Laboratories and small assembly lines run bench-top robot arms that pick vials, pins and small machined parts. They own the cells, and their own technicians keep them running. They need a compact electric parallel gripper with two jaws that close evenly on a fixed centre, because no compressed air reaches the wrist.

Technicians must be able to free a trapped part by hand with the power off. They also need to see the gripper's state on its side, reach a service button there, and change the motor or controller with hex keys. The cells are fenced, so a part dropped when an emergency stop cuts the supply is acceptable.

The gripper fits an existing adapter plate with two M2.5 screws 20 mm apart, in collars 5 mm across and 2 mm high. The jaw centre lies 9 mm from that plate, and the finger screw 15 mm below the line of mounting screws. Existing fingers use one M4 screw and two 1.5 mm pins, set diagonally 3 mm across and 2 mm along from it. One six-pin M8 cable brings 24 V and RS-485.

This is a premium product. The maker is a precision-mechanics firm that machines, grinds, cuts gears, prints and works sheet. Nearby suppliers cast, mould, heat-treat, plate and build electronics.

| Need | Target or limit |
|---|---|
| Yearly volume | 500 |
| Grip force, both jaws together, held continuously | 40 N |
| Travel of each jaw | 3 mm |
| Full stroke | within 0.1 s |
| Repeatability | 0.05 mm |
| Workpiece | 0.2 kg |
| Grip point beyond finger screw | up to 30 mm |
| Knocks on one jaw | 70 N along the finger; 50 N on a 30 mm sideways arm |
| Size without fingers, cable and mounting screws | 80 × 50 × 20 mm |
| Mass | 130 g |
| Continuous power | 3.4 W |
| Surroundings | dry room, 5 to 40 °C, IP30 |

# The design

## What a long finger does to a small jaw

The 40 N is the sum of both jaws, so each presses with 20 N. At a friction of 0.15 the two faces hold 2 × 20 × 0.15 = 6 N. For 0.2 kg that is 30 m/s², of which gravity takes 10.

The harder case is the lever. The grip point can lie 34 mm below the guide's underside, so 20 N there tries to tip the slide. A knock of 50 N on a 30 mm sideways arm twists the jaw with 1.5 Nm. The guide and the jaw's root therefore matter more than the drive force.

## One motor, two jaws, open by hand

The depth limit of 20 mm leaves room for one 16 mm motor standing upright over the jaws. What turns its rotation into two opposed strokes, and what guides them, is open.

| Choice | Option | Result |
|---|---|---|
| Jaw drive | left- and right-hand M3 screw | lead angle 3.4°, below the friction angle of about 7°: locks, so no opening by hand |
| | crank with pins at 3 mm radius | 40 N × 3 mm = 120 mNm |
| | **pinion of 1.5 mm pitch radius between two racks** | 40 N × 1.5 mm = 60 mNm, constant over the stroke |
| Guide | plain slides, 22 mm long | the tipping couple presses about 37 N on each end; at 0.12 friction, 9 N of the 20 N is lost |
| | **crossed rollers** | rolling contact, loads taken in every direction but the travel |
| Reduction | one planetary stage, 6:1 | 3.2 mNm × 6 / 1.5 mm = 13 N |
| | catalogue gearmotor | about 43 mm or longer; 38 mm is free at 70 mm overall height, so the gripper would grow to 75 mm or more |
| | **two planetary stages, 36:1** | 77 N before losses |

The pinion turns 3 / 1.5 = 2 rad, or 115°, for a full stroke.

## Rollers and preload inside 18 mm

Each slide runs on two strips of nine 1.5 mm rollers against its channel wall. The upper strip is turned over, so nine rollers of the pair bear upward and nine downward. A pull of 70 N gives 70 / 9 / cos 45° = 11 N a roller; it acts 5.1 mm to the side of the races and about 7 mm from the slide's middle, and the tipping adds to that.

Only 1.8 mm of steel remains between a wall race and the pocket outside it, so an adjustable gib has no place. The guide housing is one piece. Two pairs of upright needles between the slides close the preload. The needle races are ground to suit the measured housing, and needles sorted in 2 µm steps set the last of it. The price is that jaws and housing stay matched.

The jaw tab carries its finger on the centreline, so half of it reaches under the other slide. Its neck is 4 × 4.9 mm. Bending is 20 N × 33.8 mm / 13.1 mm³ = 52 MPa. The sideways knock acts up to 32.6 mm from the neck's centre: 50 N × 32.6 mm / 17.2 mm³ is about 95 MPa of shear. The 0.5 mm root raises both; the peaks, also as the work is met, are to be tested.

## 36:1 in line under the motor

Each stage has a sun of 9 teeth, three planets of 18 and the common ring of 45, all of module 0.3. The motor gives 3.2 mNm at its 0.4 A limit. If only 63% reaches a long finger, which is an estimate, 3.2 × 36 / 1.5 × 0.63 = 48 N, or about 46 N with a warm motor.

Without any losses a planet axle would carry 115 mNm / 3 / 4.16 mm = 9.2 N. That bends the 1.5 mm axle with 33 MPa.

The output pinion hangs below two 2.5 × 8 × 2.5 mm ball bearings, 4 mm between centres. A 50 N knock on one jaw gives 50 / cos 20° × 8.05 / 4 = 107 N on the lower one, against 180 N static.

## Arriving gently

Geared up, the rotor acts like about 14 kg at the jaw. At the full speed of 100 mm/s it would bring 70 mJ to the work; at 35 mm/s, ½ × 14 × 0.035² = 8.6 mJ. The controller therefore closes at 35 mm/s, brakes on contact and then builds up force. It homes at 5 mm/s on hardened stop pins after every power cut.

## Heat, controller and leads

Holding 40 N takes about 0.35 A: 0.35² × 16 Ω = 2.0 W in cold copper, and an estimated 2.8 W in all, in a room at 25 °C. The motor sits in heat-sink paste in a grooved aluminium housing. The main board lies in the cap on two posts that cool it. Its angle sensor reads a magnet on the motor's rear shaft.

Motor and panel leads rise beside the motor through notches in the board's ends. No lead crosses a moving joint. Two lamps and the service button sit behind a film on the side.

## Pieces for 500 grippers a year

This volume doesn't pay for dies or moulds, so bar and sheet are cut.

| Pieces | Material | Process and what it asks |
|---|---|---|
| Guide housing, jaws | 16MnCr5 | milled, case-hardened, ground; races open at the ends for the wheel |
| Racks | 16MnCr5 | cut from sheet, ground, teeth milled, case-hardened; separate, so teeth run right across |
| Output shaft, sun pinion | 16MnCr5 | turned, hobbed, case-hardened; shaft journal ground |
| Carriers, motor pinion | 42CrMo4 | turned, reamed; pinion hobbed |
| Ring gear | 42CrMo4 | turned, broached right through |
| Planets | phosphor bronze | turned, reamed, hobbed; run on steel axles |
| Lower and upper housing, motor plate, cap | aluminium 6061-T6 | milled; housings nickel-plated, cap anodised |
| Needle cage | acetal | cut from sheet |
| End plates, thrust washer | spring steel | cut from strip |
| Sleeves, bearing spacer | stainless steel 303 | turned |
| Label, panel spacer; panel film; light windows | PET; PC; acrylic | cut; dome formed hot; cut |
| Boards | FR4 | etched, reflowed |

Motor, magnet, bearings, rollers, needles, pins, screws, plugs and the M8 receptacle are bought.

## Building it, and opening it again

1. Bond the racks into the jaws. Lay the jaws together with cage and needles, and lift them into the channel onto two setting pins, which hold mid stroke.
2. Close one end, push in the roller strips, close the other, and press in the stop pins.
3. Lower the pinion shaft into both racks, bond its outer rings, and draw the setting pins.
4. Screw on the lower housing. Add ring gear, lower planets, first carrier, upper planets and washer, then the motor on its plate.
5. Lower the upper housing over the motor. Fit the board, plug in the leads, and close the cap with two long screws that clamp the stack.

For service, the cap, board, upper housing and motor come off in that order with hex keys. A spare motor comes with pinion and magnet fitted. Racks and output bearings are bonded, so a worn guide is exchanged as a unit.

## Verdict against the brief

| Target | Verdict |
|---|---|
| 40 N continuous | to be tested; about 46 N expected at the current limit |
| 3 mm a jaw | met: a 4.5 mm slot over a 1.5 mm pin |
| Stroke in 0.1 s | to be tested; 3 / 35 = 0.09 s plus run-up, little in hand |
| 0.05 mm repeatability | to be tested |
| 0.2 kg, 30 mm beyond the screw | to be tested with the fingers' real friction |
| 70 N and 50 N knocks | to be tested; the output bearing takes 107 of its 180 N. The neck's root, and rollers and races under tipping and twist, are to be worked out before release |
| 80 × 50 × 20 mm | met: 70 × 45.5 × 18 mm, with the jaws at the end of travel |
| 130 g | met: 106 g |
| 3.4 W | to be tested; 2.8 W estimated at 25 °C, more at 40 °C as the copper warms |
| 5 to 40 °C, IP30 | to be tested; the controller cuts the current back when the board reaches 85 °C |
| Mounting, finger and cable interfaces | met: screws 20 mm apart in 5 × 2.2 mm seats; jaw centre 9 mm from the plate, finger screw 15 mm below; M4, pins at 3 and 2 mm; six-pin M8 |
| Opening by hand | to be tested; nothing in the drive locks |
| State and button on the side, hex-key service | met: both on one narrow side; socket screws hold cap, board and motor plate |
| 500 a year, premium | processes suit it; not costed |

The trade-off I accept:
- There is no brake, so the grip goes with the power.

Still open:
- Rigid work on stub fingers may see a brief peak well above 20 N a jaw. Short fingers therefore need soft pads, or a slower approach that misses the 0.1 s stroke. The peak is to be worked out, and the buyer asked which to take.
- The board's cooling posts tie the housing to the supply's return. Whether the arm's wiring allows that is still to be asked; if not, the board must be insulated from them.

design.py (build123d, millimetres) builds the pieces and their assembly, and ends with product, the parts list, where each made piece names the folder of its shop programs. Its other words: bodies: what moves as one, the first standing still; joins: how the copies of a body hold; joints: a tree, each at 0 in the pose drawn; stops: copies that meet at the end of a range; couples: gears, screws, belts and cables; cables: drawn only; order: each copy with the way it comes from, and how far; show: about six seconds of the product at work; stands: false if it is held, hung or bolted down; mounted: what a wall, door or bench holds; planet: wheels on a carrier; part_of: the larger machine; carries: the load of its use; yearly: how many are made in a year; spec: the ratings, loads, sizes and flows of such a product; drives: what moves each axis; tools: tool points with their payload. Part 1 of 2:

FILE: design.py
"""A brushless motor drives two planetary stages and one pinion, which lies between racks set into the jaws.
x runs along the jaw travel toward the receptacle, y toward the mounting face, z up from the jaw tips."""

from math import acos, cos, pi, radians, sin, sqrt, tan
from typing import NamedTuple

from build123d import *


PITCH = {1.6: 0.35, 2: 0.4, 2.5: 0.45, 3: 0.5, 4: 0.7}
CLEARANCE = {1.6: 1.8, 2: 2.2, 2.5: 2.7}  # ISO 273 fine, but medium for M1.6
SCREW_HEAD = {1.6: (3, 1.5), 2: (3.8, 1.5), 2.5: (4.5, 2)}  # ISO 4762: head, key
DRILL_POINT = 140
UPSIDE_DOWN = (180, 0, 0)
LEAD_IN, SEAM, HOLE_EDGE = 0.3, 0.2, 0.15

# The stack
BODY_W, BODY_D, BODY_EDGE = 26.5, 18, 0.3
TAB_H, GUIDE_H, LOWER_H, UPPER_H, CAP_H = 8.2, 14, 15, 20.8, 12
GUIDE_Z = TAB_H
LOWER_Z = GUIDE_Z + GUIDE_H
UPPER_Z = LOWER_Z + LOWER_H
CAP_Z = UPPER_Z + UPPER_H
STROKE, MID_GAP, BACKLASH = 3, 14, 0.03


class Gear(NamedTuple):
    module: float
    teeth: int
    pressure_angle: float
    shift: float = 0
    backlash: float = BACKLASH

    @property
    def pitch_r(self):
        return self.module * self.teeth / 2

    @property
    def tip_r(self):
        return self.pitch_r + self.module * (1 + self.shift)

    @property
    def root_r(self):
        return self.tip_r - 2.25 * self.module


class Tapped(NamedTuple):
    d: float
    thread: float
    drill: float

    @property
    def core(self):
        return round(self.d - PITCH[self.d], 2)


# Two stages of 1 + 45/9 give 36 : 1; on the output pinion's radius of 1.5, 1 mNm of the motor is 24 N less losses
# A sun's tooth carries 5 N at most. The pinions are cut full, and the backlash comes off their mates
MODULE, PLANETS, PRESSURE_ANGLE = 0.3, 3, 20
SUN = Gear(MODULE, 9, PRESSURE_ANGLE, 0.4, 0)
PLANET = Gear(MODULE, 18, PRESSURE_ANGLE)
RING = Gear(MODULE, SUN.teeth + 2 * PLANET.teeth, PRESSURE_ANGLE, SUN.shift)
OUTPUT_PINION, RACK_BACKLASH = Gear(MODULE, 10, PRESSURE_ANGLE, 0.45, 0), 0.05  # a rack may stand 0.06 nearer than its place
ORBIT_R, STAGE_RATIO = SUN.pitch_r + PLANET.pitch_r + 0.11, 1 + RING.teeth / SUN.teeth  # the shift widens the orbit
PRESS, BOND, SLIP = 0.02, 0.02, 0.04  # on the diameter or width

# Guide housing; heights here and on the jaw count from its underside
GUIDE_W, GUIDE_EDGE, GUIDE_FOOT_EDGE = 26, 0.4, 0.8
CHANNEL_W, CHANNEL_H, CHANNEL_MOUTH = 10.6, 9, 1
RACE_Y, RACE_ZS, ROLLER_D = 5.1, (3, 7), 1.5
POCKET_W, POCKET_H, POCKET_DEPTH, POCKET_R, POCKET_EDGE, POCKET_PITCH, POCKETS = 4.2, 7.5, 1, 1.3, 0.2, 6, 4
CROSS_Z = 10.8
MOUNT_XS, MOUNT_D, COLLAR_D, COLLAR_DEPTH = (-10, 10), CLEARANCE[2.5], 5, 2.2
FRONT_XS, FRONT_HOLE = (-3.5, 6.5), Tapped(3, 3.2, 4.2)
PILOT_D, PILOT_H, SHOULDER_D, SHOULDER_T = 12, 2, 6.8, 0.5  # the pilot stands on the top, round the bearing seat
STACK_SCREWS, STACK_HOLE, STACK_SCREW_L = [(6.6, 6), (-6.6, -6)], Tapped(2, 3.2, 4), 4  # a key passes the ring gear
DOWEL_AT, DOWEL_D, DOWEL_L, DOWEL_DEPTH = (-6, 6), 2, 6, 4
STOP_X, STOP_Y, STOP_D, STOP_L, STOP_REACH = 7.6, 2.8, 1.5, 6, 1.1
STOP_PINS = [(STOP_X, STOP_Y), (-STOP_X, -STOP_Y)]
# Two setting pins through the roof hold the slides at mid stroke until the pinion is in mesh
TIMING_HOLES, TIMING_D, TIMING_DEPTH = [(-x, y) for x, y in STOP_PINS], 1.5, 1.3

# Jaw
SLIDE_L, SLIDE_H, SLIDE_IN, SLIDE_OUT = 22, 8.8, 0.1, 4.9
LIP_W, LIP_LAND = 0.8, 0.3
TAB_T, TAB_W, TAB_DROP, TAB_EDGE, TAB_NECK, TAB_ROOT_R = 4, 10, 0.4, 0.5, TAB_H - 7.5, 0.5
TAB_X = (MID_GAP + TAB_T) / 2
FINGER_THREAD, FINGER_Z, FINGER_PIN_D = 4, 4 - TAB_H, 1.5  # finger face: M4 and 2 x 1.5 H7
FINGER_PINS, FINGER_REACH = [(-3, FINGER_Z + 2), (3, FINGER_Z - 2)], 30
END_Y, END_Z, END_HOLE, END_SCREW_L = 3.2, 5, Tapped(2, 3.7, 4.5), 5
STOP_SLOT_W, STOP_SLOT_DEPTH = 1.7, 1.3
END_PLATE_T, END_PLATE_R, END_PLATE_GAP, END_PLATE_HOLE = 0.5, 0.6, 0.2, 2.1
END_SEAT_Z, END_SEAT_H = 0.8, 7.6  # a slot across each end of the slide keeps the plate from turning
RACE_L = SLIDE_L - 2 * END_PLATE_T
RACE_MOUTH_R = SLIDE_OUT - RACE_Y + (ROLLER_D / 2 + LEAD_IN) * sqrt(2)
SLEEVE_D, SLEEVE_L = 3.8, 2

# Rack, in a pocket of the slide that takes its thrust at both ends
RACK_ROOM, RACK_Z, RACK_T, RACK_R, RACK_GAPS, MESH_LEAD_IN = 7.6, 3.9, 1.8, 1.1, 7, 0.6
RACK_LINE = OUTPUT_PINION.pitch_r + OUTPUT_PINION.shift * OUTPUT_PINION.module
RACK_TIP = RACK_LINE - OUTPUT_PINION.module
RACK_BACK = RACK_TIP + RACK_T

# Four strips of crossed rollers; each has 0.85 to either end plate, of which rolling takes 0.75
ROLLER_L, ROLLER_PITCH, ROLLERS, STRIP_W, STRIP_T = 1.4, 2.1, 9, 3.4, 0.2
STRIP_L = RACE_L - STROKE / 2 - 0.2
# Two pairs of needles between the slides; they spin in place, upright in a cage whose lugs stand in the roof
NEEDLE_D, NEEDLE_L, NEEDLE_X, NEEDLE_FLOOR = 1.5, 5.8, 6.4, 1
NEEDLE_RACE_Y, NEEDLE_Z = NEEDLE_D / 2, (NEEDLE_FLOOR + CHANNEL_H) / 2
NEEDLE_XS = [pair * NEEDLE_X + side * (NEEDLE_D + SLIP) / 2 for pair in (-1, 1) for side in (-1, 1)]
CAGE_T, CAGE_PLAY, CAGE_NOTCH_W, LUG_W, LUG_H, LUG_HOLE_D = 1.2, 0.2, 4.8, 1.5, 1.5, 2
CAGE_L, CAGE_H = RACE_L - STROKE - 2 * CAGE_PLAY, CHANNEL_H - NEEDLE_FLOOR - CAGE_PLAY
LUGS = [(side * NEEDLE_X, 0) for side in (-1, 1)]

# Lower housing; heights here and on the shafts count from its underside
GROOVE_YS, GROOVE_W, GROOVE_DEPTH, GROOVE_END_Z, GROOVE_END_R = (-4, 0, 4), 2, 0.5, 6.8, 8
SIDE_HOLES, SIDE_HOLE = [(y, z) for y in (-6.9, 6.9) for z in (1.9, 6.4)], Tapped(2, 3, 3.6)
FLOOR_H, CARRIER_ROOM_D, SCREW_ROOM_D = 1.6, 14.6, 4.1
LIGHTENINGS, LIGHTENING_W, LIGHTENING_L = [(10.4, 0.7), (-10.4, -0.7)], 3.1, 5.4
ROOM_W, ROOM_D, ROOM_R, BOSS_R = 24, 16, 2.2, 2.3  # the room that runs up through the stack
CAP_SCREWS, CAP_HOLE, CAP_SCREW_L = [(-10.5, -6.3), (10.5, 6.3)], Tapped(2.5, 5.9, 6.6), 35

# Output shaft and planetary stages
# Two bearings MR82X, 180 N static; 50 N on one jaw puts 110 N on the lower one. The carrier clamps the inner rings and
# their spacer on the pinion; the outer rings slide into one seat and are bonded there unloaded, so neither can strain the other
BEARING_BORE, BEARING_D, BEARING_W, INNER_RING_D = 2.5, 8, 2.5, 4.1
BEARING_TOP, BEARING_BOTTOM = PILOT_H, CHANNEL_H + SHOULDER_T - GUIDE_H
JOURNAL_D, BEARING_SEAT_D = BEARING_BORE + 0.002, BEARING_D + BOND  # the journal is k5
JOURNAL_TOP = BEARING_TOP - 0.2
ABUTMENT_D, BEARING_SPACER_BORE, BEARING_SPACER_L = 4, 2.6, BEARING_TOP - BEARING_BOTTOM - 2 * BEARING_W
OUTPUT_PINION_Z = RACK_Z + 0.7 - GUIDE_H
CARRIER_D, CARRIER_T, CARRIER_BORE, OUTPUT_HUB_H, OUTPUT_BORE = 11.8, 1.7, 2, 0.2, 2.2  # the lower housing's pilot bore passes over the carrier
AXLE_D, AXLE_L, PLANET_W, PLANET_BORE, END_PLAY = 1.5, 4, 2.2, 1.53, 0.1
TOOTH_LEAD_IN, GEAR_BORE_EDGE = 0.3, 0.1
STAGE_H = CARRIER_T + PLANET_W + 2 * END_PLAY
CARRIER_TOPS = [BEARING_TOP + OUTPUT_HUB_H + CARRIER_T + stage * STAGE_H for stage in range(2)]
SUN_W, MOTOR_PINION_W, MOTOR_PINION_BORE = PLANET_W + END_PLAY, 3, 1
RING_D, RING_BORE, RING_Z, WASHER_BORE, WASHER_T = 16.2, 13.3, CARRIER_TOPS[0] - 2 * END_PLAY, 6, 0.2

# Motor and its plate, whose two raised ends are the register between the two housings
PLATE_T, PLATE_H, HEAD_SEAT_D, HEAD_SEAT_DEPTH = 2.6, 5.6, 3.3, 1.7
PLATE_Z = CARRIER_TOPS[1] + PLANET_W + 2 * END_PLAY + WASHER_T
PLATE_SUNK = LOWER_H - PLATE_Z
RING_H = PLATE_Z - WASHER_T - END_PLAY - RING_Z
PLATE_SCREWS, PLATE_HOLE, PLATE_SCREW_L = [(-10, 3.6), (10, -3.6)], Tapped(1.6, 3.2, 4), 8
MOTOR_D, MOTOR_L, MOTOR_COLLAR_D, MOTOR_COLLAR_H, MOTOR_WAY = 16, 24, 6, 1, 16.4
MOTOR_SHAFT_D, MOTOR_SHAFT_FRONT, MOTOR_SHAFT_REAR, ROTOR_D, ROTOR_L = 1.5, 5, 1.6, 7, 13
MOTOR_SCREWS, MOTOR_HOLE, MOTOR_SCREW_L = [(-5.5, 0), (5.5, 0)], Tapped(1.6, 2.8, 2.9), 3
MOTOR_LEADS_Z = 19
MOTOR_Z = LOWER_Z + PLATE_Z + PLATE_T
MAGNET_D, MAGNET_H, MAGNET_LIFT = 5, 1.5, 0.2  # about 55 mT at the angle sensor, 0.6 above

# Upper housing; heights here and on the panel count from its underside
LABEL_L, LABEL_W, LABEL_T, LABEL_Z, LABEL_RIM = 17, 6, 0.2, 10.7, 0.25
MOTOR_BORE, REGISTER_DEPTH, LEAD_ROOM_W, LEAD_ROOM_D = 16.1, 4, 22.4, 7.2
POST_D, POST_H, POST_HOLE, BOARD_SCREW_L = 4.2, 4.6, Tapped(1.6, 3.8, 4.6), 4
POSTS = [(side * (ROOM_W / 2 - ROOM_R), -side * (ROOM_D / 2 - ROOM_R)) for side in (-1, 1)]
PANEL_W, PANEL_H, PANEL_R, SPACER_T, FILM_T = 17.5, 19.5, 1, 0.5, 0.01 * IN
PANEL_Z = UPPER_H - 0.1 - PANEL_H / 2
LAMPS, LAMP_D, WINDOW_D, WINDOW_T, LIGHT_WAY_D = [(-4, 15.7), (4, 15.7)], 3.6, 3.3, 0.25, 2.2
BUTTON_Z, BUTTON_D, BUTTON_RISE = 8.7, 9.2, 0.75
KEY_BOARD_W, KEY_BOARD_H, KEY_BOARD_T, KEY_BOARD_R, KEY_BOARD_Z, KEY_RECESS, KEY_PLAY = 10, 13, 0.6, 1.5, 11.7, 1.15, 0.2
KEY_WINDOW_W, KEY_WINDOW_H, KEY_LEADS_Z, KEY_LEAD_PITCH = 6, 4.5, 12.6, 1.27
SWITCH_L, SWITCH_W, SWITCH_H, PLUNGER_D, PLUNGER_H, PLUNGER_TRAVEL = 3, 2.5, 1.2, 1.5, 1.6, 0.2  # Omron B3U-1000P

# Cap and its M8 x 1 receptacle to IEC 61076-2-104, six pins
CAP_W, CAP_EDGE, NOTCH_R, NOTCH_DEPTH, NOTCH_BLEND = 31.6, 0.4, 2.75, 3, 1.5
CAP_END = CAP_W - BODY_W / 2
CAP_ROOM_H, CAP_ROOF, CAP_LOFT_BOSS_R, CAP_MOUTH, MOTOR_WAY_H = 8, 1, 3.75, 0.4, 2
PORT_Y, PORT_Z, PORT_D, PORT_PITCH, PORT_AF = -2.6, 6, 8, 0.5, 10
NUT_T, PORT_FLANGE_T, PORT_THREAD_L, PORT_NOSE_L, PORT_NOSE_D = 2.3, 1.6, 3.7, 3, 6.7
PORT_REAR_L, PORT_BORE, PORT_CUP_D, PORT_CUP_DEPTH = 6, 6, 5.3, 5.5
PORT_TIP = PORT_FLANGE_T + PORT_THREAD_L + PORT_NOSE_L
PORT_PIN_D, PORT_PIN_TAIL = 0.6, 0.6
PORT_PINS = sorted([(0, 0)] + [(1.65 * sin(radians(a)), 1.65 * cos(radians(a))) for a in (-118, -42, 42, 118, 180)])

# Main board and its three JST SUR connectors: (ways, x, y)
BOARD_T, BOARD_GAP, BOARD_NOTCH_X, BOARD_NOTCH_Y, BOARD_NOTCH_R = 0.8, 0.5, 10, 3.2, 1  # the gap to the cap is wider than a lead
BOARD_Z = CAP_Z + POST_H
WAY_PITCH, SOCKET_T, SOCKET_H, PLUG_SEAT, PLUG_H = 0.8, 2, 2.6, 0.6, 3.3
LEAD_D, LEAD_PITCH, LEAD_BEND, RIBBON_X, PANEL_LANE_Y = 0.4, 0.5, 1.3, 6, 1  # AWG 32
SUPPLY_SOCKET, MOTOR_SOCKET, PANEL_SOCKET = (6, -3.6, PORT_Y), (3, -7.6, 0.2), (4, 5, 1.9)


def front_face(y=-BODY_D / 2):
    """A plane that looks toward -y; its coordinates are x and z."""
    return Plane.XZ.offset(-y)


def end_face(x):
    """A plane that looks outward at either end; at +x its coordinates are y and z, at -x they are -y and z."""
    side = 1 if x > 0 else -1
    return Plane((x, 0, 0), x_dir=(0, side, 0), z_dir=(side, 0, 0))


def tapped_hole(hole):
    """The room of a blind tapped hole under z = 0: countersink, thread, core and drill point."""
    r, core = hole.d / 2, hole.core / 2
    point = core / tan(radians(DRILL_POINT / 2))
    with BuildPart() as room:
        with BuildSketch(Plane.XZ):
            Polygon((0, 0), (0, -hole.drill - point), (core, -hole.drill), (core, -hole.thread),
                    (r, -hole.thread), (r, -HOLE_EDGE), (r + HOLE_EDGE, 0), align=None)
        revolve(axis=Axis.Z)
    return room.part


def blind_hole(d, depth):
    """The room of a drilled hole under z = 0, with its countersink and drill point."""
    r = d / 2
    with BuildPart() as room:
        with BuildSketch(Plane.XZ):
            Polygon((0, 0), (0, -depth - r / tan(radians(DRILL_POINT / 2))), (r, -depth), (r, -HOLE_EDGE), (r + HOLE_EDGE, 0), align=None)
        revolve(axis=Axis.Z)
    return room.part


def block_outline(width, edge):
    with BuildSketch() as outline:
        Rectangle(width, BODY_D)
        chamfer(outline.vertices(), edge)
    return outline.sketch


def room_outline(inset=0, boss_r=BOSS_R):
    """The inside of the stack, which passes round the two cap screws."""
    reach = BODY_D / 2
    with BuildSketch() as outline:
        Rectangle(ROOM_W - 2 * inset, ROOM_D - 2 * inset)
        for side, (x, y) in zip((-1, 1), CAP_SCREWS):
            with Locations((x + side * reach, y + side * reach)):
                across = 2 * (reach + boss_r + inset)
                RectangleRounded(across, across, ROOM_R / 2 + inset, mode=Mode.SUBTRACT)
        on_rim = lambda v: abs(v.X) > ROOM_W / 2 - inset - 0.01 or abs(v.Y) > ROOM_D / 2 - inset - 0.01
        fillet(outline.vertices().filter_by(on_rim), ROOM_R - inset)
    return outline.sketch


def flanks(gear, root_r, tip_r, backlash):
    """Points on each involute flank in turn, anticlockwise; the first tooth lies on +x."""
    alpha = radians(gear.pressure_angle)
    base_r = gear.pitch_r * cos(alpha)
    thickness = gear.module * (pi / 2 + 2 * gear.shift * tan(alpha)) - backlash
    radii = [root_r + (tip_r - root_r) * k / 4 for k in range(5)]

    def point(tooth, side, r):
        roll = acos(min(base_r / r, 1))
        half = thickness / (2 * gear.pitch_r) + tan(alpha) - alpha - tan(roll) + roll
        angle = 2 * pi * tooth / gear.teeth + side * half
        return r * cos(angle), r * sin(angle)

    return [[point(tooth, side, r) for r in radii[::-side]] for tooth in range(gear.teeth) for side in (-1, 1)]


def toothed_outline(sides):
    with BuildSketch() as outline:
        with BuildLine():
            for side, following in zip(sides, sides[1:] + sides[:1]):
                Spline(side)
                RadiusArc(side[-1], following[0], -Vector(side[-1]).length)
        make_face()
    return outline.sketch


def gear_outline(gear):
    return toothed_outline(flanks(gear, gear.root_r, gear.tip_r, gear.backlash))


def ring_gaps():
    return flanks(RING, RING_BORE / 2, RING.tip_r + 0.25 * MODULE, -RING.backlash)


def tooth_lead_in(gear, z, size):
    """What a chamfer takes off the ends of the teeth at z; size is negative at a gear's upper end."""
    r, reach = gear.tip_r, abs(size)
    with BuildPart() as waste:
        with BuildSketch(Plane.XZ):
            Polygon((r - reach, z), (r + reach, z), (r + reach, z + 2 * size), align=None)
        revolve(axis=Axis.Z)
    return waste.part


def race_section(sides=(-1, 1)):
    """The square ways of the crossed rollers, in y and z."""
    with BuildSketch() as races:
        with Locations([(side * RACE_Y, z) for side in sides for z in RACE_ZS]):
            Rectangle(ROLLER_D, ROLLER_D, rotation=45)
    return races.sketch


def channel_section():
    """The channel with its races, in y and z; its flared mouth runs on past the underside."""
    wall, mouth = CHANNEL_W / 2, CHANNEL_W / 2 + 2 * CHANNEL_MOUTH
    with BuildSketch() as channel:
        Polygon((-mouth, -CHANNEL_MOUTH), (mouth, -CHANNEL_MOUTH), (wall, CHANNEL_MOUTH), (wall, CHANNEL_H),
                (-wall, CHANNEL_H), (-wall, CHANNEL_MOUTH), align=None)
        add(race_section())
    return channel.sketch


def guide_pockets(over=0):
    """The lightening pockets of one broad face, in x and z; they run out at the underside."""
    with BuildSketch() as pockets:
        with Locations((0, POCKET_H + over)), GridLocations(POCKET_PITCH, 0, POCKETS, 1):
            RectangleRounded(POCKET_W + 2 * over, POCKET_H + POCKET_W / 2, POCKET_R + over, align=(Align.CENTER, Align.MAX))
    return pockets.sketch


def make_guide_housing():
    """One piece, without a gib: the needle races of its pair of jaws are ground to suit its measured width,
    and the needles' sort (0 to -0.01, in steps of 0.002) then sets a preload of 0.002."""
    with BuildPart() as guide:
        extrude(block_outline(GUIDE_W, GUIDE_EDGE), GUIDE_H)
        chamfer(guide.edges().group_by(Axis.Z)[-1], BODY_EDGE)
        with BuildSketch(Plane.YZ):
            add(channel_section())
            with GridLocations(BODY_D, 0, 2, 1):
                RegularPolygon(GUIDE_FOOT_EDGE, 4)
        extrude(amount=GUIDE_W, both=True, mode=Mode.SUBTRACT)
        # Lead-in for the roller strips, round both ends of the channel
        ends = guide.edges().group_by(Axis.X)
        in_channel = lambda edge: abs(edge.center().Y) < CHANNEL_W / 2 + CHANNEL_MOUTH and edge.center().Z < CROSS_Z
        chamfer((ends[0] + ends[-1]).filter_by(in_channel), LEAD_IN)
        with BuildSketch(front_face(), front_face(BODY_D / 2)):
            add(guide_pockets())
        extrude(amount=POCKET_DEPTH, both=True, mode=Mode.SUBTRACT)
        for turn in (0, 180):
            extrude(Rot(0, 0, turn) * (front_face(BODY_D / 2) * guide_pockets(POCKET_EDGE)), 2 * POCKET_EDGE, taper=45, mode=Mode.SUBTRACT)
        with Locations(front_face()):
            with Locations([(x, CROSS_Z) for x in MOUNT_XS]):
                CounterSinkHole(MOUNT_D / 2, MOUNT_D / 2 + LEAD_IN, counter_sink_angle=90)
            with Locations([(x, CROSS_Z) for x in FRONT_XS]):
                add(tapped_hole(FRONT_HOLE), mode=Mode.SUBTRACT)
        with BuildSketch(front_face(BODY_D / 2)):
            with Locations([(x, CROSS_Z) for x in MOUNT_XS]):
                Circle(COLLAR_D / 2)
        extrude(amount=COLLAR_DEPTH, mode=Mode.SUBTRACT)
        roof = GUIDE_H - CHANNEL_H
        with Locations((0, 0, GUIDE_H)):
            with Locations(DOWEL_AT):
                add(blind_hole(DOWEL_D - PRESS, DOWEL_DEPTH), mode=Mode.SUBTRACT)
            with Locations(STOP_PINS):
                CounterSinkHole((STOP_D - PRESS) / 2, STOP_D / 2 + HOLE_EDGE, roof, 90)
            with Locations(TIMING_HOLES):
                CounterSinkHole(TIMING_D / 2, TIMING_D / 2 + HOLE_EDGE, roof, 90)
            with Locations(STACK_SCREWS):
                add(tapped_hole(STACK_HOLE), mode=Mode.SUBTRACT)
        with Locations([Location((x, y, CHANNEL_H), UPSIDE_DOWN) for x, y in LUGS]):
            add(blind_hole(LUG_HOLE_D, LUG_H + CAGE_PLAY), mode=Mode.SUBTRACT)
        # Pilot for the lower housing, and the seat of both bearings
        with BuildSketch(Plane.XY.offset(GUIDE_H)):
            Circle((PILOT_D - SLIP) / 2)
        extrude(amount=PILOT_H)
        chamfer(guide.edges().group_by(Axis.Z)[-1], LEAD_IN)
        with Locations((0, 0, GUIDE_H + PILOT_H)):
            CounterSinkHole(BEARING_SEAT_D / 2, BEARING_SEAT_D / 2 + LEAD_IN, BEARING_TOP - BEARING_BOTTOM, 90)
            Hole(SHOULDER_D / 2)
    return guide.part


def rack_profile():
    """The corners of the tooth gaps and of the room in front of them, in x and y."""
    module, slope = OUTPUT_PINION.module, tan(radians(OUTPUT_PINION.pressure_angle))
    pitch, depth = pi * module, 1.25 * module
    wide, narrow = (pitch / 4 + RACK_BACKLASH / 2 + way * depth * slope for way in (1, -1))
    gap = [(wide, -depth), (narrow, depth), (-narrow, depth), (-wide, -depth)]
    teeth = [(((RACK_GAPS - 1) / 2 - k) * pitch + x, RACK_LINE + y) for k in range(RACK_GAPS) for x, y in gap]
    return [(teeth[0][0], 0), *teeth, (teeth[-1][0], 0)]


def rack_outline(length=RACK_ROOM - BOND, top=SLIDE_H):
    """The rack as seen from the pinion, in x and z."""
    with BuildSketch() as outline:
        with Locations((0, RACK_Z)):
            Rectangle(length, top - RACK_Z, align=(Align.CENTER, Align.MIN))
        fillet(outline.vertices().group_by(Axis.Y)[0], RACK_R)
    return outline.sketch


def rack_pocket():
    """Open at the slide's top."""
    return rack_outline(RACK_ROOM, SLIDE_H + 2 * RACK_R)


def make_rack():
    """A piece of its own, so that its teeth are cut right across and take a thinner case than the races."""
    with BuildPart() as rack:
        extrude(front_face(RACK_BACK) * rack_outline(), RACK_T)
        chamfer(rack.edges().group_by(Axis.Z)[-1].sort_by(Axis.Y)[0], MESH_LEAD_IN)
        with BuildSketch():
            Polygon(*rack_profile(), align=None)
        extrude(amount=SLIDE_H, mode=Mode.SUBTRACT)
    return rack.part


def make_jaw():
    """The rear slide with its tab at +x; the front jaw is the same piece turned half round."""
    with BuildPart() as jaw:
        # Tab; half of it reaches under the other slide
        with BuildSketch(Plane.XY.offset(-TAB_H)) as tab:
            with Locations((TAB_X, 0)):
                Rectangle(TAB_T, TAB_W)
            chamfer(tab.vertices(), TAB_EDGE)
        extrude(amount=TAB_H - TAB_NECK)
        chamfer(jaw.edges().group_by(Axis.Z)[0], TAB_EDGE)
        with BuildSketch(Plane.XY.offset(-TAB_NECK)):
            with Locations((TAB_X, 0)):
                Rectangle(TAB_T, TAB_W)
        extrude(amount=TAB_NECK)
        # Slide with its dust lip and two races
        with BuildSketch(Plane.YZ):
            Polygon((-TAB_W / 2, 0), (SLIDE_OUT + LIP_W, 0), (SLIDE_OUT + LIP_W, LIP_LAND), (SLIDE_OUT, LIP_LAND + LIP_W),
                    (SLIDE_OUT, SLIDE_H), (-TAB_W / 2, SLIDE_H), align=None)
            add(race_section([1]), mode=Mode.SUBTRACT)
        extrude(amount=SLIDE_L / 2, both=True)
        fillet([jaw.edges().sort_by_distance(root)[0] for root in ((MID_GAP / 2, END_Y, 0), (TAB_X, TAB_W / 2, 0))], TAB_ROOT_R)
        # Room for the other slide; its round corner is the third root of the tab's neck
        with BuildSketch(Plane.YZ):
            with Locations((SLIDE_IN, -TAB_DROP)):
                RectangleRounded(TAB_W, GUIDE_H, TAB_ROOT_R, align=(Align.MAX, Align.MIN))
        extrude(amount=SLIDE_L, both=True, mode=Mode.SUBTRACT)
        # Seats of the end plates
        with BuildSketch(Plane.XY.offset(END_SEAT_Z)):
            with GridLocations(SLIDE_L, 0, 2, 1):
                Rectangle(2 * END_PLATE_T, BODY_D)
        extrude(amount=END_SEAT_H, mode=Mode.SUBTRACT)
        # Lead-in at both ends of each race
        with Locations(front_face(SLIDE_OUT)):
            with Locations([(0, z) for z in RACE_ZS]), PolarLocations(RACE_L / 2, 2):
                Cone(RACE_MOUTH_R, 0, RACE_MOUTH_R, align=(Align.CENTER, Align.CENTER, Align.MIN), mode=Mode.SUBTRACT)
        # Needle race and pocket for the rack
        with BuildSketch(front_face(NEEDLE_RACE_Y)):
            with Locations((0, NEEDLE_FLOOR)):
                Rectangle(SLIDE_L, SLIDE_H, align=(Align.CENTER, Align.MIN))
        extrude(amount=NEEDLE_RACE_Y, mode=Mode.SUBTRACT)
        extrude(front_face(RACK_BACK) * rack_pocket(), RACK_BACK, mode=Mode.SUBTRACT)
        # Hole for the setting pin and slot for the stop pin
        with Locations((*TIMING_HOLES[0], SLIDE_H)):
            add(blind_hole(TIMING_D, TIMING_DEPTH), mode=Mode.SUBTRACT)
        with BuildSketch(Plane.XY.offset(SLIDE_H)):
            with Locations((STOP_X, STOP_Y)):
                SlotOverall(STROKE + STOP_D, STOP_SLOT_W)
        extrude(amount=-STOP_SLOT_DEPTH, mode=Mode.SUBTRACT)
        for side in (-1, 1):
            with Locations(end_face(side * RACE_L / 2)):
                with Locations((side * END_Y, END_Z)):
                    add(tapped_hole(END_HOLE), mode=Mode.SUBTRACT)
        with Locations(end_face(TAB_X + TAB_T / 2)):
            with Locations((0, FINGER_Z)):
                CounterSinkHole(FINGER_THREAD / 2, FINGER_THREAD / 2 + HOLE_EDGE, TAB_T, 90)
            with Locations(FINGER_PINS):
                CounterSinkHole(FINGER_PIN_D / 2, FINGER_PIN_D / 2 + HOLE_EDGE, TAB_T, 90)
    return jaw.part


def end_plate_outline(height=END_SEAT_H - SLIP):
    """In y and z of the slide; the ears reach into the races."""
    ear = ROLLER_D - 2 * END_PLATE_GAP
    with BuildSketch() as outline:
        with Locations((CHANNEL_W / 4, END_SEAT_Z + END_SEAT_H / 2)):
            RectangleRounded(CHANNEL_W / 2 - 2 * END_PLATE_GAP, height, END_PLATE_R)
        with Locations([(RACE_Y, z) for z in RACE_ZS]):
            Rectangle(ear, ear, rotation=45)
        with Locations((END_Y, END_Z)):
            Circle(END_PLATE_HOLE / 2, mode=Mode.SUBTRACT)
    return outline.sketch


def make_end_plate():
    """Keeps the roller strips in. Its seat lets it turn 0.6 degrees, which leaves it 0.1 clear of the channel."""
    with BuildPart() as plate:
        extrude(end_plate_outline(), END_PLATE_T)
    return plate.part


def bush(d, bore, length):
    with BuildPart() as tube:
        with BuildSketch():
            Circle(d / 2)
            Circle(bore / 2, mode=Mode.SUBTRACT)
        extrude(amount=length)
    return tube.part


def make_sleeve():
    return bush(SLEEVE_D, CLEARANCE[END_HOLE.d], SLEEVE_L)


def make_bearing_spacer():
    return bush(ABUTMENT_D, BEARING_SPACER_BORE, BEARING_SPACER_L)


def make_needle_cage():
    """A window for each pair of needles, in which they can lean 2 degrees, and a notch for the pinion."""
    notch_foot = GUIDE_H + OUTPUT_PINION_Z - 2 * CAGE_PLAY - NEEDLE_Z
    with BuildPart() as cage:
        with BuildSketch() as outline:
            Rectangle(CAGE_L, CAGE_H)
            with Locations(LUGS):
                Rectangle(LUG_W, CAGE_H / 2 + LUG_H, align=(Align.CENTER, Align.MIN))
                Rectangle(2 * NEEDLE_D + CAGE_PLAY, NEEDLE_L + CAGE_PLAY, mode=Mode.SUBTRACT)
            chamfer(outline.vertices().group_by(Axis.Y)[-1], LEAD_IN)
            with Locations((0, notch_foot)):
                RectangleRounded(CAGE_NOTCH_W, CAGE_H, CAGE_T / 2, align=(Align.CENTER, Align.MIN), mode=Mode.SUBTRACT)
        extrude(amount=CAGE_T)
    return cage.part


def carrier_room():
    """Room below the ring gear for the output carrier, the heads of the stack screws and the dowel's end."""
    with BuildSketch() as room:
        Circle(CARRIER_ROOM_D / 2)
        for at in (STACK_SCREWS[0], DOWEL_AT):
            SlotCenterPoint((0, 0), at, SCREW_ROOM_D)
    return room.sketch


def lightening_pockets():
    with BuildSketch() as pockets:
        with Locations(LIGHTENINGS):
            SlotOverall(LIGHTENING_L, LIGHTENING_W, rotation=90)
    return pockets.sketch


def side_grooves(start_z):
    """The three cooling grooves of each narrow side; below start_z they run out in an arc."""
    x = BODY_W / 2 - GROOVE_DEPTH + GROOVE_END_R
    with BuildPart() as grooves:
        with BuildSketch(*[front_face(y) for y in GROOVE_YS]):
            with Locations([(side * x, start_z + UPPER_H) for side in (-1, 1)]):
                SlotCenterToCenter(2 * UPPER_H, 2 * GROOVE_END_R, rotation=90)
        extrude(amount=GROOVE_W / 2, both=True)
    return grooves.part


def make_lower_housing():
    with BuildPart() as housing:
        extrude(block_outline(BODY_W, BODY_EDGE), LOWER_H)
        chamfer(housing.edges().filter_by(Plane.XY), SEAM)
        # Register of the motor plate, gear room and bore for the guide's pilot
        extrude(Plane.XY.offset(PLATE_Z) * room_outline(), PLATE_SUNK, mode=Mode.SUBTRACT)
        extrude(Plane.XY.offset(FLOOR_H) * carrier_room(), LOWER_H, mode=Mode.SUBTRACT)
        extrude(Plane.XY.offset(PLATE_Z) * lightening_pockets(), FLOOR_H - PLATE_Z, mode=Mode.SUBTRACT)
        with BuildSketch(Plane.XY.offset(RING_Z)):
            Circle(RING_D / 2)
        extrude(amount=LOWER_H, mode=Mode.SUBTRACT)
        with Locations(STACK_SCREWS):
            Hole(CLEARANCE[STACK_HOLE.d] / 2)
        for at, d, edge in (((0, 0, 0), PILOT_D, LEAD_IN), ((*DOWEL_AT, 0), DOWEL_D + SLIP, HOLE_EDGE)):
            with Locations(Location(at, UPSIDE_DOWN)):
                CounterSinkHole(d / 2, d / 2 + edge, counter_sink_angle=90)
        with Locations([(x, y, PLATE_Z) for x, y in PLATE_SCREWS]):
            add(tapped_hole(PLATE_HOLE), mode=Mode.SUBTRACT)
        with Locations([(x, y, LOWER_H) for x, y in CAP_SCREWS]):
            add(tapped_hole(CAP_HOLE), mode=Mode.SUBTRACT)
        add(side_grooves(GROOVE_END_Z), mode=Mode.SUBTRACT)
        # Four M2 holes in each narrow side
        with Locations(end_face(BODY_W / 2), end_face(-BODY_W / 2)):
            with Locations(SIDE_HOLES):
                add(tapped_hole(SIDE_HOLE), mode=Mode.SUBTRACT)
    return housing.part


def make_motor_plate():
    with BuildPart() as plate:
        extrude(room_outline(SLIP / 2), PLATE_H)
        chamfer(plate.edges().group_by(Axis.Z)[0] + plate.edges().group_by(Axis.Z)[-1], LEAD_IN)
        with BuildSketch(Plane.XY.offset(PLATE_T)):
            Rectangle(MOTOR_WAY, BODY_D)
        extrude(amount=PLATE_H, mode=Mode.SUBTRACT)
        with Locations((0, 0, PLATE_T)):
            CounterSinkHole(MOTOR_COLLAR_D / 2, MOTOR_COLLAR_D / 2 + LEAD_IN, counter_sink_angle=90)
            with Locations(MOTOR_SCREWS + PLATE_SCREWS):
                Hole(CLEARANCE[PLATE_HOLE.d] / 2)
        with BuildSketch():
            with Locations(MOTOR_SCREWS):
                Circle(HEAD_SEAT_D / 2)
        extrude(amount=HEAD_SEAT_DEPTH, mode=Mode.SUBTRACT)
    return plate.part


# Steps of the two pinion shafts from the bottom up: (diameter, from, to). The knurl of the carrier seats is drawn smooth
OUTPUT_STEPS = [
    (2 * OUTPUT_PINION.tip_r, OUTPUT_PINION_Z, BEARING_BOTTOM),
    (JOURNAL_D, BEARING_BOTTOM, JOURNAL_TOP),
    (OUTPUT_BORE + PRESS, JOURNAL_TOP, CARRIER_TOPS[0]),
]
SUN_STEPS = [(2 * SUN.tip_r, 0, SUN_W), (CARRIER_BORE + PRESS, SUN_W, SUN_W + CARRIER_T)]


def pinion_shaft(steps, gear, lead_in):
    """A stepped shaft with the pinion cut on its lowest step."""
    (_, foot, teeth_end), *plain = steps
    with BuildPart() as shaft:
        extrude(Plane.XY.offset(foot) * gear_outline(gear), teeth_end - foot)
        add(tooth_lead_in(gear, foot, lead_in), mode=Mode.SUBTRACT)
        for d, start, end in plain:
            with BuildSketch(Plane.XY.offset(start)):
                Circle(d / 2)
            extrude(amount=end - start)
        chamfer(shaft.edges().group_by(Axis.Z)[-1], LEAD_IN)
    return shaft.part


def make_output_shaft():
    return pinion_shaft(OUTPUT_STEPS, OUTPUT_PINION, MESH_LEAD_IN)


def make_sun_pinion():
    return pinion_shaft(SUN_STEPS, SUN, TOOTH_LEAD_IN)


AXLES = [(ORBIT_R * cos(2 * pi * k / PLANETS), ORBIT_R * sin(2 * pi * k / PLANETS)) for k in range(PLANETS)]


def planet_carrier(bore, height):
    """The planets run on the face at z = 0; what stands above the disc is a hub."""
    with BuildPart() as carrier:
        with BuildSketch():
            Circle(CARRIER_D / 2)
        extrude(amount=CARRIER_T)
        with BuildSketch():
            Circle(ABUTMENT_D / 2)
        extrude(amount=height)
        with Locations((0, 0, height)):
            CounterSinkHole(bore / 2, bore / 2 + HOLE_EDGE, counter_sink_angle=90)
        with Locations([Location((x, y, 0), UPSIDE_DOWN) for x, y in AXLES]):
            CounterSinkHole((AXLE_D - PRESS) / 2, AXLE_D / 2 + HOLE_EDGE, counter_sink_angle=90)
    return carrier.part


def make_carrier():
    """The first stage's; it floats, so that the planets share the load."""
    return planet_carrier(CARRIER_BORE, CARRIER_T)


def make_output_carrier():
    return planet_carrier(OUTPUT_BORE, CARRIER_T + OUTPUT_HUB_H)


def spur_gear(gear, width, bore):
    with BuildPart() as wheel:
        extrude(gear_outline(gear), width)
        Hole(bore / 2)
        chamfer(wheel.edges().filter_by(GeomType.CIRCLE).group_by(SortBy.RADIUS)[0], GEAR_BORE_EDGE)
        for z, way in ((0, 1), (width, -1)):
            add(tooth_lead_in(gear, z, way * TOOTH_LEAD_IN), mode=Mode.SUBTRACT)
    return wheel.part


def make_planet():
    """Runs greased on its steel axle."""
    return spur_gear(PLANET, PLANET_W, PLANET_BORE)


def make_motor_pinion():
    return spur_gear(SUN, MOTOR_PINION_W, MOTOR_PINION_BORE)


def make_ring_gear():
    """Serves both stages. Its plain outside centres it, and a short knurl at z = 0, which is drawn smooth, takes the torque"""
    with BuildPart() as ring:
        with BuildSketch():
            Circle((RING_D + PRESS) / 2)
        extrude(amount=RING_H)
        chamfer(ring.edges().group_by(Axis.Z)[-1], LEAD_IN)
        extrude(toothed_outline(ring_gaps()), RING_H, mode=Mode.SUBTRACT)
        mouth = RING_BORE / 2 + TOOTH_LEAD_IN
        Cone(mouth, mouth - 1, 1, align=(Align.CENTER, Align.CENTER, Align.MIN), mode=Mode.SUBTRACT)
    return ring.part


def make_thrust_washer():
    """Lies between ring gear and motor plate, and keeps the upper planets on their axles."""
    with BuildPart() as washer:
        with BuildSketch():
            Circle(RING_D / 2 - 0.1)
            Circle(WASHER_BORE / 2, mode=Mode.SUBTRACT)
        extrude(amount=WASHER_T)
    return washer.part


def motor_room():
    """The motor's bore, with a way for leads on each side."""
    with BuildSketch() as room:
        Circle(MOTOR_BORE / 2)
        RectangleRounded(LEAD_ROOM_W, LEAD_ROOM_D, ROOM_R)
    return room.sketch


def key_board_outline(play=0):
    with BuildSketch() as outline:
        with Locations((0, KEY_BOARD_Z)):
            RectangleRounded(KEY_BOARD_W + 2 * play, KEY_BOARD_H + 2 * play, KEY_BOARD_R + play)
    return outline.sketch


def key_window():
    with BuildSketch() as window:
        with Locations((0, KEY_LEADS_Z)):
            RectangleRounded(KEY_WINDOW_W, KEY_WINDOW_H, KEY_BOARD_R + KEY_PLAY)
    return window.sketch


def label_field():
    with BuildSketch() as field:
        with Locations((0, LABEL_Z)):
            SlotOverall(LABEL_L + 2 * LABEL_RIM, LABEL_W + 2 * LABEL_RIM)
    return field.sketch


def make_upper_housing():
    with BuildPart() as housing:
        extrude(block_outline(BODY_W, BODY_EDGE), UPPER_H)
        chamfer(housing.edges().group_by(Axis.Z)[0], SEAM)
        # Two posts carry the main board, take its heat and locate the cap
        with BuildSketch(Plane.XY.offset(UPPER_H)):
            with Locations(POSTS):
                Circle(POST_D / 2)
        extrude(amount=POST_H)
        chamfer(housing.edges().group_by(Axis.Z)[-1], LEAD_IN)
        with Locations([(x, y, UPPER_H + POST_H) for x, y in POSTS]):
            add(tapped_hole(POST_HOLE), mode=Mode.SUBTRACT)
        extrude(motor_room(), UPPER_H, mode=Mode.SUBTRACT)
        extrude(room_outline(), REGISTER_DEPTH, mode=Mode.SUBTRACT)
        with Locations(CAP_SCREWS):
            Hole(CLEARANCE[CAP_HOLE.d] / 2)
        add(side_grooves(-1), mode=Mode.SUBTRACT)
        extrude(front_face() * label_field(), -LABEL_T, mode=Mode.SUBTRACT)
        # Seat of the panel board and window for its leads
        extrude(end_face(BODY_W / 2) * key_board_outline(KEY_PLAY), -KEY_RECESS, mode=Mode.SUBTRACT)
        extrude(end_face(BODY_W / 2) * key_window(), (MOTOR_BORE - BODY_W) / 2, mode=Mode.SUBTRACT)
    return housing.part


def make_label():
    with BuildPart() as label:
        with BuildSketch():
            SlotOverall(LABEL_L, LABEL_W)
        extrude(amount=LABEL_T)
    return label.part


def panel_outline(lamp_d=LAMP_D):
    with BuildSketch() as outline:
        with Locations((0, PANEL_Z)):
            RectangleRounded(PANEL_W, PANEL_H, PANEL_R)
        with Locations(LAMPS):
            Circle(lamp_d / 2, mode=Mode.SUBTRACT)
    return outline.sketch


def make_panel_spacer():
    """The frame between housing and film; it backs the light windows, and its opening clears the parts of the panel board."""
    lamp_y, lamp_z = LAMPS[1]
    with BuildPart() as spacer:
        with BuildSketch():
            add(panel_outline(LIGHT_WAY_D))
            with Locations((0, BUTTON_Z)):
                Circle(lamp_y, mode=Mode.SUBTRACT)
                Rectangle(2 * lamp_y, lamp_z - BUTTON_Z, align=(Align.CENTER, Align.MIN), mode=Mode.SUBTRACT)
        extrude(amount=SPACER_T)
    return spacer.part


def button_dome():
    radius = (BUTTON_D**2 / 4 + BUTTON_RISE**2) / (2 * BUTTON_RISE)
    with BuildPart() as dome:
        with BuildSketch(Plane.XZ):
            with BuildLine():
                Polyline((0, BUTTON_RISE), (0, 0), (BUTTON_D / 2, 0))
                RadiusArc((0, BUTTON_RISE), (BUTTON_D / 2, 0), radius)
            make_face()
        revolve(axis=Axis.Z)
    return dome.part


def make_panel_film():
    """The embossed dome stands 0.2 clear of the switch, and closes it when a finger presses it in by 0.4, with about 8 N."""
    with BuildPart() as film:
        extrude(panel_outline(), FILM_T)
        with Locations((0, BUTTON_Z, FILM_T)):
            add(button_dome())
        with Locations((0, BUTTON_Z, 0)):
            add(button_dome(), mode=Mode.SUBTRACT)
    return film.part


def make_light_window():
    with BuildPart() as window:
        with BuildSketch():
            Circle(WINDOW_D / 2)
        extrude(amount=WINDOW_T)
    return window.part


KEY_LEAD_YS = [(k - (PANEL_SOCKET[0] - 1) / 2) * KEY_LEAD_PITCH for k in range(PANEL_SOCKET[0])]


def make_panel_board():
    with BuildPart() as board:
        extrude(key_board_outline(), KEY_BOARD_T)
    return board.part


def make_main_board():
    """All three sockets are on top; the leads of motor and panel come up through a notch in each end."""
    with BuildPart() as board:
        with BuildSketch():
            add(room_outline(BOARD_GAP))
            with PolarLocations(0, 2), Locations((BOARD_NOTCH_X, -BOARD_NOTCH_Y)):
                RectangleRounded(ROOM_D, ROOM_D, BOARD_NOTCH_R, align=Align.MIN, mode=Mode.SUBTRACT)
        extrude(amount=BOARD_T)
        with Locations(POSTS):
            Hole(CLEARANCE[POST_HOLE.d] / 2)
    return board.part


def cap_outline():
    """The body's section, with a nose for the receptacle that is as wide as the rear notch leaves."""
    x, y, nose = BODY_W / 2, BODY_D / 2, CAP_SCREWS[1][1] - NOTCH_R
    with BuildSketch() as outline:
        Polygon((-x, -y), (CAP_END, -y), (CAP_END, nose), (x, nose), (x, y), (-x, y), align=None)
        chamfer(outline.vertices().sort_by_distance((x, nose))[1:], BODY_EDGE)
        fillet(outline.vertices().sort_by_distance((x, nose))[0], NOTCH_R)
    return outline.sketch


def cap_crown():
    """The cap's top, notched at two corners for the screw heads."""
    x, y = BODY_W / 2, BODY_D / 2
    notch_x, notch_y = (v - NOTCH_R for v in CAP_SCREWS[1])
    with BuildSketch() as crown:
        Polygon((-x, -notch_y), (-notch_x, -notch_y), (-notch_x, -y), (CAP_END, -y),
                (CAP_END, notch_y), (notch_x, notch_y), (notch_x, y), (-x, y), align=None)
        corners = lambda *points: [crown.vertices().sort_by_distance(point)[0] for point in points]
        fillet(corners((-notch_x, -notch_y), (notch_x, notch_y)), NOTCH_R)
        fillet(corners((-x, -notch_y), (-notch_x, -y), (notch_x, y)), NOTCH_BLEND)
        chamfer(corners((CAP_END, -y), (CAP_END, notch_y), (-x, y)), BODY_EDGE)
    return crown.sketch


def make_cap():
    with BuildPart() as cap:
        extrude(cap_outline(), CAP_H - NOTCH_DEPTH)
        extrude(Plane.XY.offset(CAP_H - NOTCH_DEPTH) * cap_crown(), NOTCH_DEPTH)
        chamfer(cap.edges().group_by(Axis.Z)[-1], CAP_EDGE)
        # Room for the motor's end and the main board, and above it for the leads
        extrude(room_outline(), CAP_ROOM_H, mode=Mode.SUBTRACT)
        chamfer(cap.faces().sort_by(Axis.Z)[0].inner_wires()[0].edges(), CAP_MOUTH)
        with BuildSketch():
            Circle(MOTOR_WAY / 2)
        extrude(amount=MOTOR_WAY_H, mode=Mode.SUBTRACT)
        extrude(room_outline(boss_r=CAP_LOFT_BOSS_R), CAP_H - CAP_ROOF, mode=Mode.SUBTRACT)
        with Locations(CAP_SCREWS):
            Hole(CLEARANCE[CAP_HOLE.d] / 2)
        with Locations(end_face(CAP_END)):
            with Locations((PORT_Y, PORT_Z)):
                CounterSinkHole(PORT_D / 2, PORT_D / 2 + HOLE_EDGE, CAP_END - ROOM_W / 2 + ROOM_R, 90)
    return cap.part


# Bought parts


def make_screw(d, length):
    head, key = SCREW_HEAD[d]
    with BuildPart() as screw:
        with BuildSketch():
            Circle(head / 2)
        extrude(amount=d)
        fillet(screw.edges().group_by(Axis.Z)[-1], d / 8)
        with BuildSketch():
            Circle(d / 2)
        extrude(amount=-length)
        chamfer(screw.edges().group_by(Axis.Z)[0], d / 8)
        with BuildSketch(Plane.XY.offset(d)):
            RegularPolygon(key / 2, 6, major_radius=False, rotation=30)
        extrude(amount=-0.55 * d, mode=Mode.SUBTRACT)
    return screw.part


def make_pin(d, length):
    """A dowel, roller, needle or contact, from z = 0 to its length."""
    with BuildPart() as pin:
        with BuildSketch():
            Circle(d / 2)
        extrude(amount=length)
        chamfer(pin.edges().filter_by(GeomType.CIRCLE), d / 10)
    return pin.part


STRIP_ROLLERS = [Location(((k - (ROLLERS - 1) / 2) * ROLLER_PITCH, 0, 0), (45 if k % 2 else -45, 0, 0)) for k in range(ROLLERS)]


def make_roller_cage():
    """Holds each roller captive, with its axis across its neighbours'."""
    with BuildPart() as cage:
        Box(STRIP_L, STRIP_T, STRIP_W)
        with Locations(STRIP_ROLLERS):
            Cylinder((ROLLER_D + SLIP) / 2, ROLLER_L + SLIP, mode=Mode.SUBTRACT)
    return cage.part


def make_outer_ring():
    """Outer ring, balls and cage are drawn as one"""
    with BuildPart() as ring:
        with BuildSketch():
            Circle(BEARING_D / 2)
        extrude(amount=BEARING_W)
        chamfer(ring.edges().filter_by(GeomType.CIRCLE), HOLE_EDGE)
        Hole(INNER_RING_D / 2 + 0.05)
    return ring.part


def make_inner_ring():
    with BuildPart() as ring:
        with BuildSketch():
            Circle(INNER_RING_D / 2)
            Circle(BEARING_BORE / 2, mode=Mode.SUBTRACT)
        extrude(amount=BEARING_W)
        chamfer(ring.edges().filter_by(GeomType.CIRCLE).group_by(SortBy.RADIUS)[0], HOLE_EDGE)
    return ring.part


def make_motor_stator():
    with BuildPart() as stator:
        with BuildSketch():
            Circle(MOTOR_D / 2)
        extrude(amount=MOTOR_L)
        chamfer(stator.edges().filter_by(GeomType.CIRCLE), LEAD_IN)
        with BuildSketch():
            Circle((MOTOR_COLLAR_D - PRESS) / 2)
        extrude(amount=-MOTOR_COLLAR_H)
        with Locations((0, 0, MOTOR_L / 2)):
            Cylinder(ROTOR_D / 2 + 0.25, ROTOR_L + 0.1, mode=Mode.SUBTRACT)
        Hole((MOTOR_SHAFT_D + SLIP) / 2)
        with Locations([Location((x, y, 0), UPSIDE_DOWN) for x, y in MOTOR_SCREWS]):
            add(tapped_hole(MOTOR_HOLE), mode=Mode.SUBTRACT)
    return stator.part


def make_motor_rotor():
    with BuildPart() as rotor:
        with BuildSketch(Plane.XY.offset(MOTOR_PINION_W - MOTOR_SHAFT_FRONT)):
            Circle(MOTOR_SHAFT_D / 2)
        extrude(amount=MOTOR_SHAFT_FRONT - MOTOR_PINION_W + MOTOR_L + MOTOR_SHAFT_REAR)
        # The knurl under the pinion is drawn smooth
        with BuildSketch(Plane.XY.offset(-MOTOR_SHAFT_FRONT)):
            Circle((MOTOR_PINION_BORE + PRESS) / 2)
        extrude(amount=MOTOR_PINION_W)
        chamfer(rotor.edges().group_by(Axis.Z)[0] + rotor.edges().group_by(Axis.Z)[-1], HOLE_EDGE)
        with Locations((0, 0, MOTOR_L / 2)):
            Cylinder(ROTOR_D / 2, ROTOR_L)
    return rotor.part

def make_encoder_magnet():
    with BuildPart() as magnet:
        with BuildSketch():
            Circle(MAGNET_D / 2)
            Circle((MOTOR_SHAFT_D + SLIP) / 2, mode=Mode.SUBTRACT)
        extrude(amount=MAGNET_H)
    return magnet.part


def hexagon(height, edge):
    """A hexagon of the receptacle's size, its corners turned back by edge at both faces."""
    corner = PORT_AF / sqrt(3)
    with BuildPart() as blank:
        with BuildSketch():
            RegularPolygon(corner, 6, rotation=30)
        extrude(amount=height)
        with BuildSketch(Plane.XZ):
            Polygon((0, 0), (corner - edge, 0), (corner - edge + height, height / 2), (corner - edge, height), (0, height), align=None)
        revolve(axis=Axis.Z, mode=Mode.INTERSECT)
    return blank.part


def make_lock_nut():
    with BuildPart() as nut:
        add(hexagon(NUT_T, 0.7))
        Hole(PORT_D / 2)
    return nut.part


def make_receptacle_shell():
    """z = 0 is the back of the hexagon. The M8 x 1 thread for the cable's nut is drawn as three ridges"""
    crest, root, end = PORT_D / 2, PORT_D / 2 - 0.55, PORT_FLANGE_T + PORT_THREAD_L
    ridges = [(r, PORT_FLANGE_T + turn + z) for turn in range(3) for r, z in ((crest, 0.3), (root, 0.6), (root, 0.85), (crest, 1.15))]
    with BuildPart() as shell:
        with BuildSketch(Plane.XZ):
            Polygon((0, -PORT_REAR_L), (crest - LEAD_IN, -PORT_REAR_L), (crest, LEAD_IN - PORT_REAR_L), *ridges,
                    (crest, end - 0.4), (root, end), (0, end), align=None)
        revolve(axis=Axis.Z)
        add(hexagon(PORT_FLANGE_T, 0.2))
        Hole(PORT_BORE / 2)
    return shell.part


def make_receptacle_insert():
    with BuildPart() as insert:
        with BuildSketch(Plane.XY.offset(-PORT_REAR_L)):
            Circle((PORT_BORE + PRESS) / 2)
        extrude(amount=PORT_REAR_L + PORT_TIP - PORT_NOSE_L)
        with BuildSketch(Plane.XY.offset(PORT_TIP)):
            Circle(PORT_NOSE_D / 2 - 0.1)
        extrude(amount=-PORT_NOSE_L)
        # Bead for snap-on plugs
        with BuildSketch(Plane.XY.offset(PORT_TIP)):
            Circle(PORT_NOSE_D / 2)
        extrude(amount=-PORT_NOSE_L / 2)
        fillet(insert.edges().group_by(Axis.Z)[-1], 0.4)
        # Cup with its coding key
        with BuildSketch(Plane.XY.offset(PORT_TIP)):
            Circle(PORT_CUP_D / 2)
            with Locations((0, PORT_CUP_D / 2)):
                Circle(0.55, mode=Mode.SUBTRACT)
        extrude(amount=-PORT_CUP_DEPTH, mode=Mode.SUBTRACT)
        with Locations(PORT_PINS):
            Hole((PORT_PIN_D - PRESS) / 2)
    return insert.part


def make_service_switch():
    with BuildPart() as switch:
        with BuildSketch():
            Rectangle(SWITCH_L, SWITCH_W)
        extrude(amount=SWITCH_H)
        with Locations((0, 0, SWITCH_H)):
            Hole((PLUNGER_D + SLIP) / 2, SWITCH_H / 2 + PLUNGER_TRAVEL)
    return switch.part


def make_switch_plunger():
    with BuildPart() as plunger:
        with BuildSketch(Plane.XY.offset(SWITCH_H / 2)):
            Circle(PLUNGER_D / 2)
        extrude(amount=PLUNGER_H - SWITCH_H / 2)
    return plunger.part


def way_places(ways):
    return [(k - (ways - 1) / 2) * WAY_PITCH for k in range(ways)]


def plug_section(ways, over=0):
    """The plug with its key rib; the row of ways lies along y."""
    with BuildSketch() as section:
        Rectangle(1.1 + over, ways * WAY_PITCH + 1 + over)
        with Locations((0.55, 0)):
            Rectangle(0.4, WAY_PITCH)
    return section.sketch


def make_socket(ways):
    with BuildPart() as socket:
        with BuildSketch():
            Rectangle(SOCKET_T, ways * WAY_PITCH + 2.2)
        extrude(amount=SOCKET_H)
        extrude(Plane.XY.offset(PLUG_SEAT) * plug_section(ways), SOCKET_H, mode=Mode.SUBTRACT)
    return socket.part


def make_plug(ways):
    with BuildPart() as plug:
        extrude(Plane.XY.offset(PLUG_SEAT) * plug_section(ways, PRESS), PLUG_H)
        with BuildSketch(Plane.XY.offset(PLUG_SEAT + PLUG_H)):
            Rectangle(1.5, ways * WAY_PITCH + 2)
        extrude(amount=-0.7)
    return plug.part


# The upper strip of each slide lies turned over, so that as many rollers bear upward as downward
STRIPS = [Rot(0, 0, turn) * Location((0, RACE_Y, GUIDE_Z + z), (0, over, 0)) for turn in (0, 180) for z, over in zip(RACE_ZS, (0, 180))]
END_SEATS = [Rot(0, 0, turn) * Pos(x, 0, GUIDE_Z) * Location(Plane.YZ) for turn in (0, 180) for x in (RACE_L / 2, -SLIDE_L / 2)]
SLIDE_ENDS = [Rot(0, 0, turn) * Location(end_face(side * SLIDE_L / 2)) * Pos(side * END_Y, GUIDE_Z + END_Z) for turn in (0, 180) for side in (1, -1)]
BEARINGS = [Location((0, 0, LOWER_Z + z)) for z in (BEARING_BOTTOM, BEARING_TOP - BEARING_W)]
PLANET_PLACES = [Location((x, y, LOWER_Z + z + END_PLAY)) for z in CARRIER_TOPS for x, y in AXLES]
ON_PANEL = Pos(0, 0, UPPER_Z) * Location(end_face(BODY_W / 2))
AT_SWITCH = ON_PANEL * Pos(0, BUTTON_Z, KEY_BOARD_T - KEY_RECESS)
ON_PORT = Pos(0, PORT_Y, CAP_Z + PORT_Z) * Location(end_face(CAP_END + NUT_T))
AT_SUPPLY = Location((*SUPPLY_SOCKET[1:], BOARD_Z + BOARD_T))
AT_MOTOR = Location((*MOTOR_SOCKET[1:], BOARD_Z + BOARD_T))
AT_PANEL = Location((*PANEL_SOCKET[1:], BOARD_Z + BOARD_T))

if __name__ == "__main__":
    jaw, end_plate, sleeve, light_window = make_jaw(), make_end_plate(), make_sleeve(), make_light_window()
    planet, roller, needle = make_planet(), make_pin(ROLLER_D, ROLLER_L), make_pin(NEEDLE_D, NEEDLE_L)
    contact = make_pin(PORT_PIN_D, PORT_PIN_TAIL + PORT_REAR_L + PORT_TIP - LEAD_IN)
    assembly = Compound(children=[
        Location((0, 0, GUIDE_Z)) * make_guide_housing(),  # Guide housing-1
        *[Location((0, 0, GUIDE_Z), (0, 0, turn)) * jaw for turn in (0, 180)],  # Jaw
        *[Location((0, 0, GUIDE_Z), (0, 0, turn)) * make_rack() for turn in (0, 180)],  # Rack
        *[strip * make_roller_cage() for strip in STRIPS],  # Roller cage
        *[strip * place * Pos(0, 0, -ROLLER_L / 2) * roller for strip in STRIPS for place in STRIP_ROLLERS],  # Guide roller
        Location((0, CAGE_T / 2, GUIDE_Z + NEEDLE_Z), (90, 0, 0)) * make_needle_cage(),  # Needle cage-1
        *[Location((x, 0, GUIDE_Z + NEEDLE_Z - NEEDLE_L / 2)) * needle for x in NEEDLE_XS],  # Needle roller
        *[place * end_plate for place in END_SEATS],  # End plate
        *[place * sleeve for place in SLIDE_ENDS],  # Sleeve
        *[place * Pos(0, 0, SLEEVE_L) * make_screw(END_HOLE.d, END_SCREW_L) for place in SLIDE_ENDS],  # End screw
        *[Location((x, y, GUIDE_Z + CHANNEL_H - STOP_REACH)) * make_pin(STOP_D, STOP_L) for x, y in STOP_PINS],  # Stop pin
        Location((*DOWEL_AT, LOWER_Z - DOWEL_L / 2)) * make_pin(DOWEL_D, DOWEL_L),  # Dowel-1
        Location((0, 0, LOWER_Z)) * make_lower_housing(),  # Lower housing-1
        *[Location((x, y, LOWER_Z + FLOOR_H)) * make_screw(STACK_HOLE.d, STACK_SCREW_L) for x, y in STACK_SCREWS],  # Stack screw
        *[place * make_outer_ring() for place in BEARINGS],  # Bearing outer ring
        *[place * make_inner_ring() for place in BEARINGS],  # Bearing inner ring
        BEARINGS[0] * Pos(0, 0, BEARING_W) * make_bearing_spacer(),  # Bearing spacer-1
        Location((0, 0, LOWER_Z), (0, 0, 90)) * make_output_shaft(),  # Output shaft-1
        Location((0, 0, LOWER_Z + CARRIER_TOPS[0]), UPSIDE_DOWN) * make_output_carrier(),  # Output carrier-1
        Location((0, 0, LOWER_Z + CARRIER_TOPS[1]), UPSIDE_DOWN) * make_carrier(),  # Carrier-1
        *[Location((x, y, LOWER_Z + z - CARRIER_T)) * make_pin(AXLE_D, AXLE_L) for z in CARRIER_TOPS for x, y in AXLES],  # Planet axle
        *[place * planet for place in PLANET_PLACES],  # Planet
        Location((0, 0, LOWER_Z + CARRIER_TOPS[0] + END_PLAY), (0, 0, 180)) * make_sun_pinion(),  # Sun pinion-1
        Location((0, 0, LOWER_Z + RING_Z + RING_H), UPSIDE_DOWN) * make_ring_gear(),  # Ring gear-1
        Location((0, 0, LOWER_Z + PLATE_Z - WASHER_T)) * make_thrust_washer(),  # Thrust washer-1
        Location((0, 0, LOWER_Z + PLATE_Z)) * make_motor_plate(),  # Motor plate-1
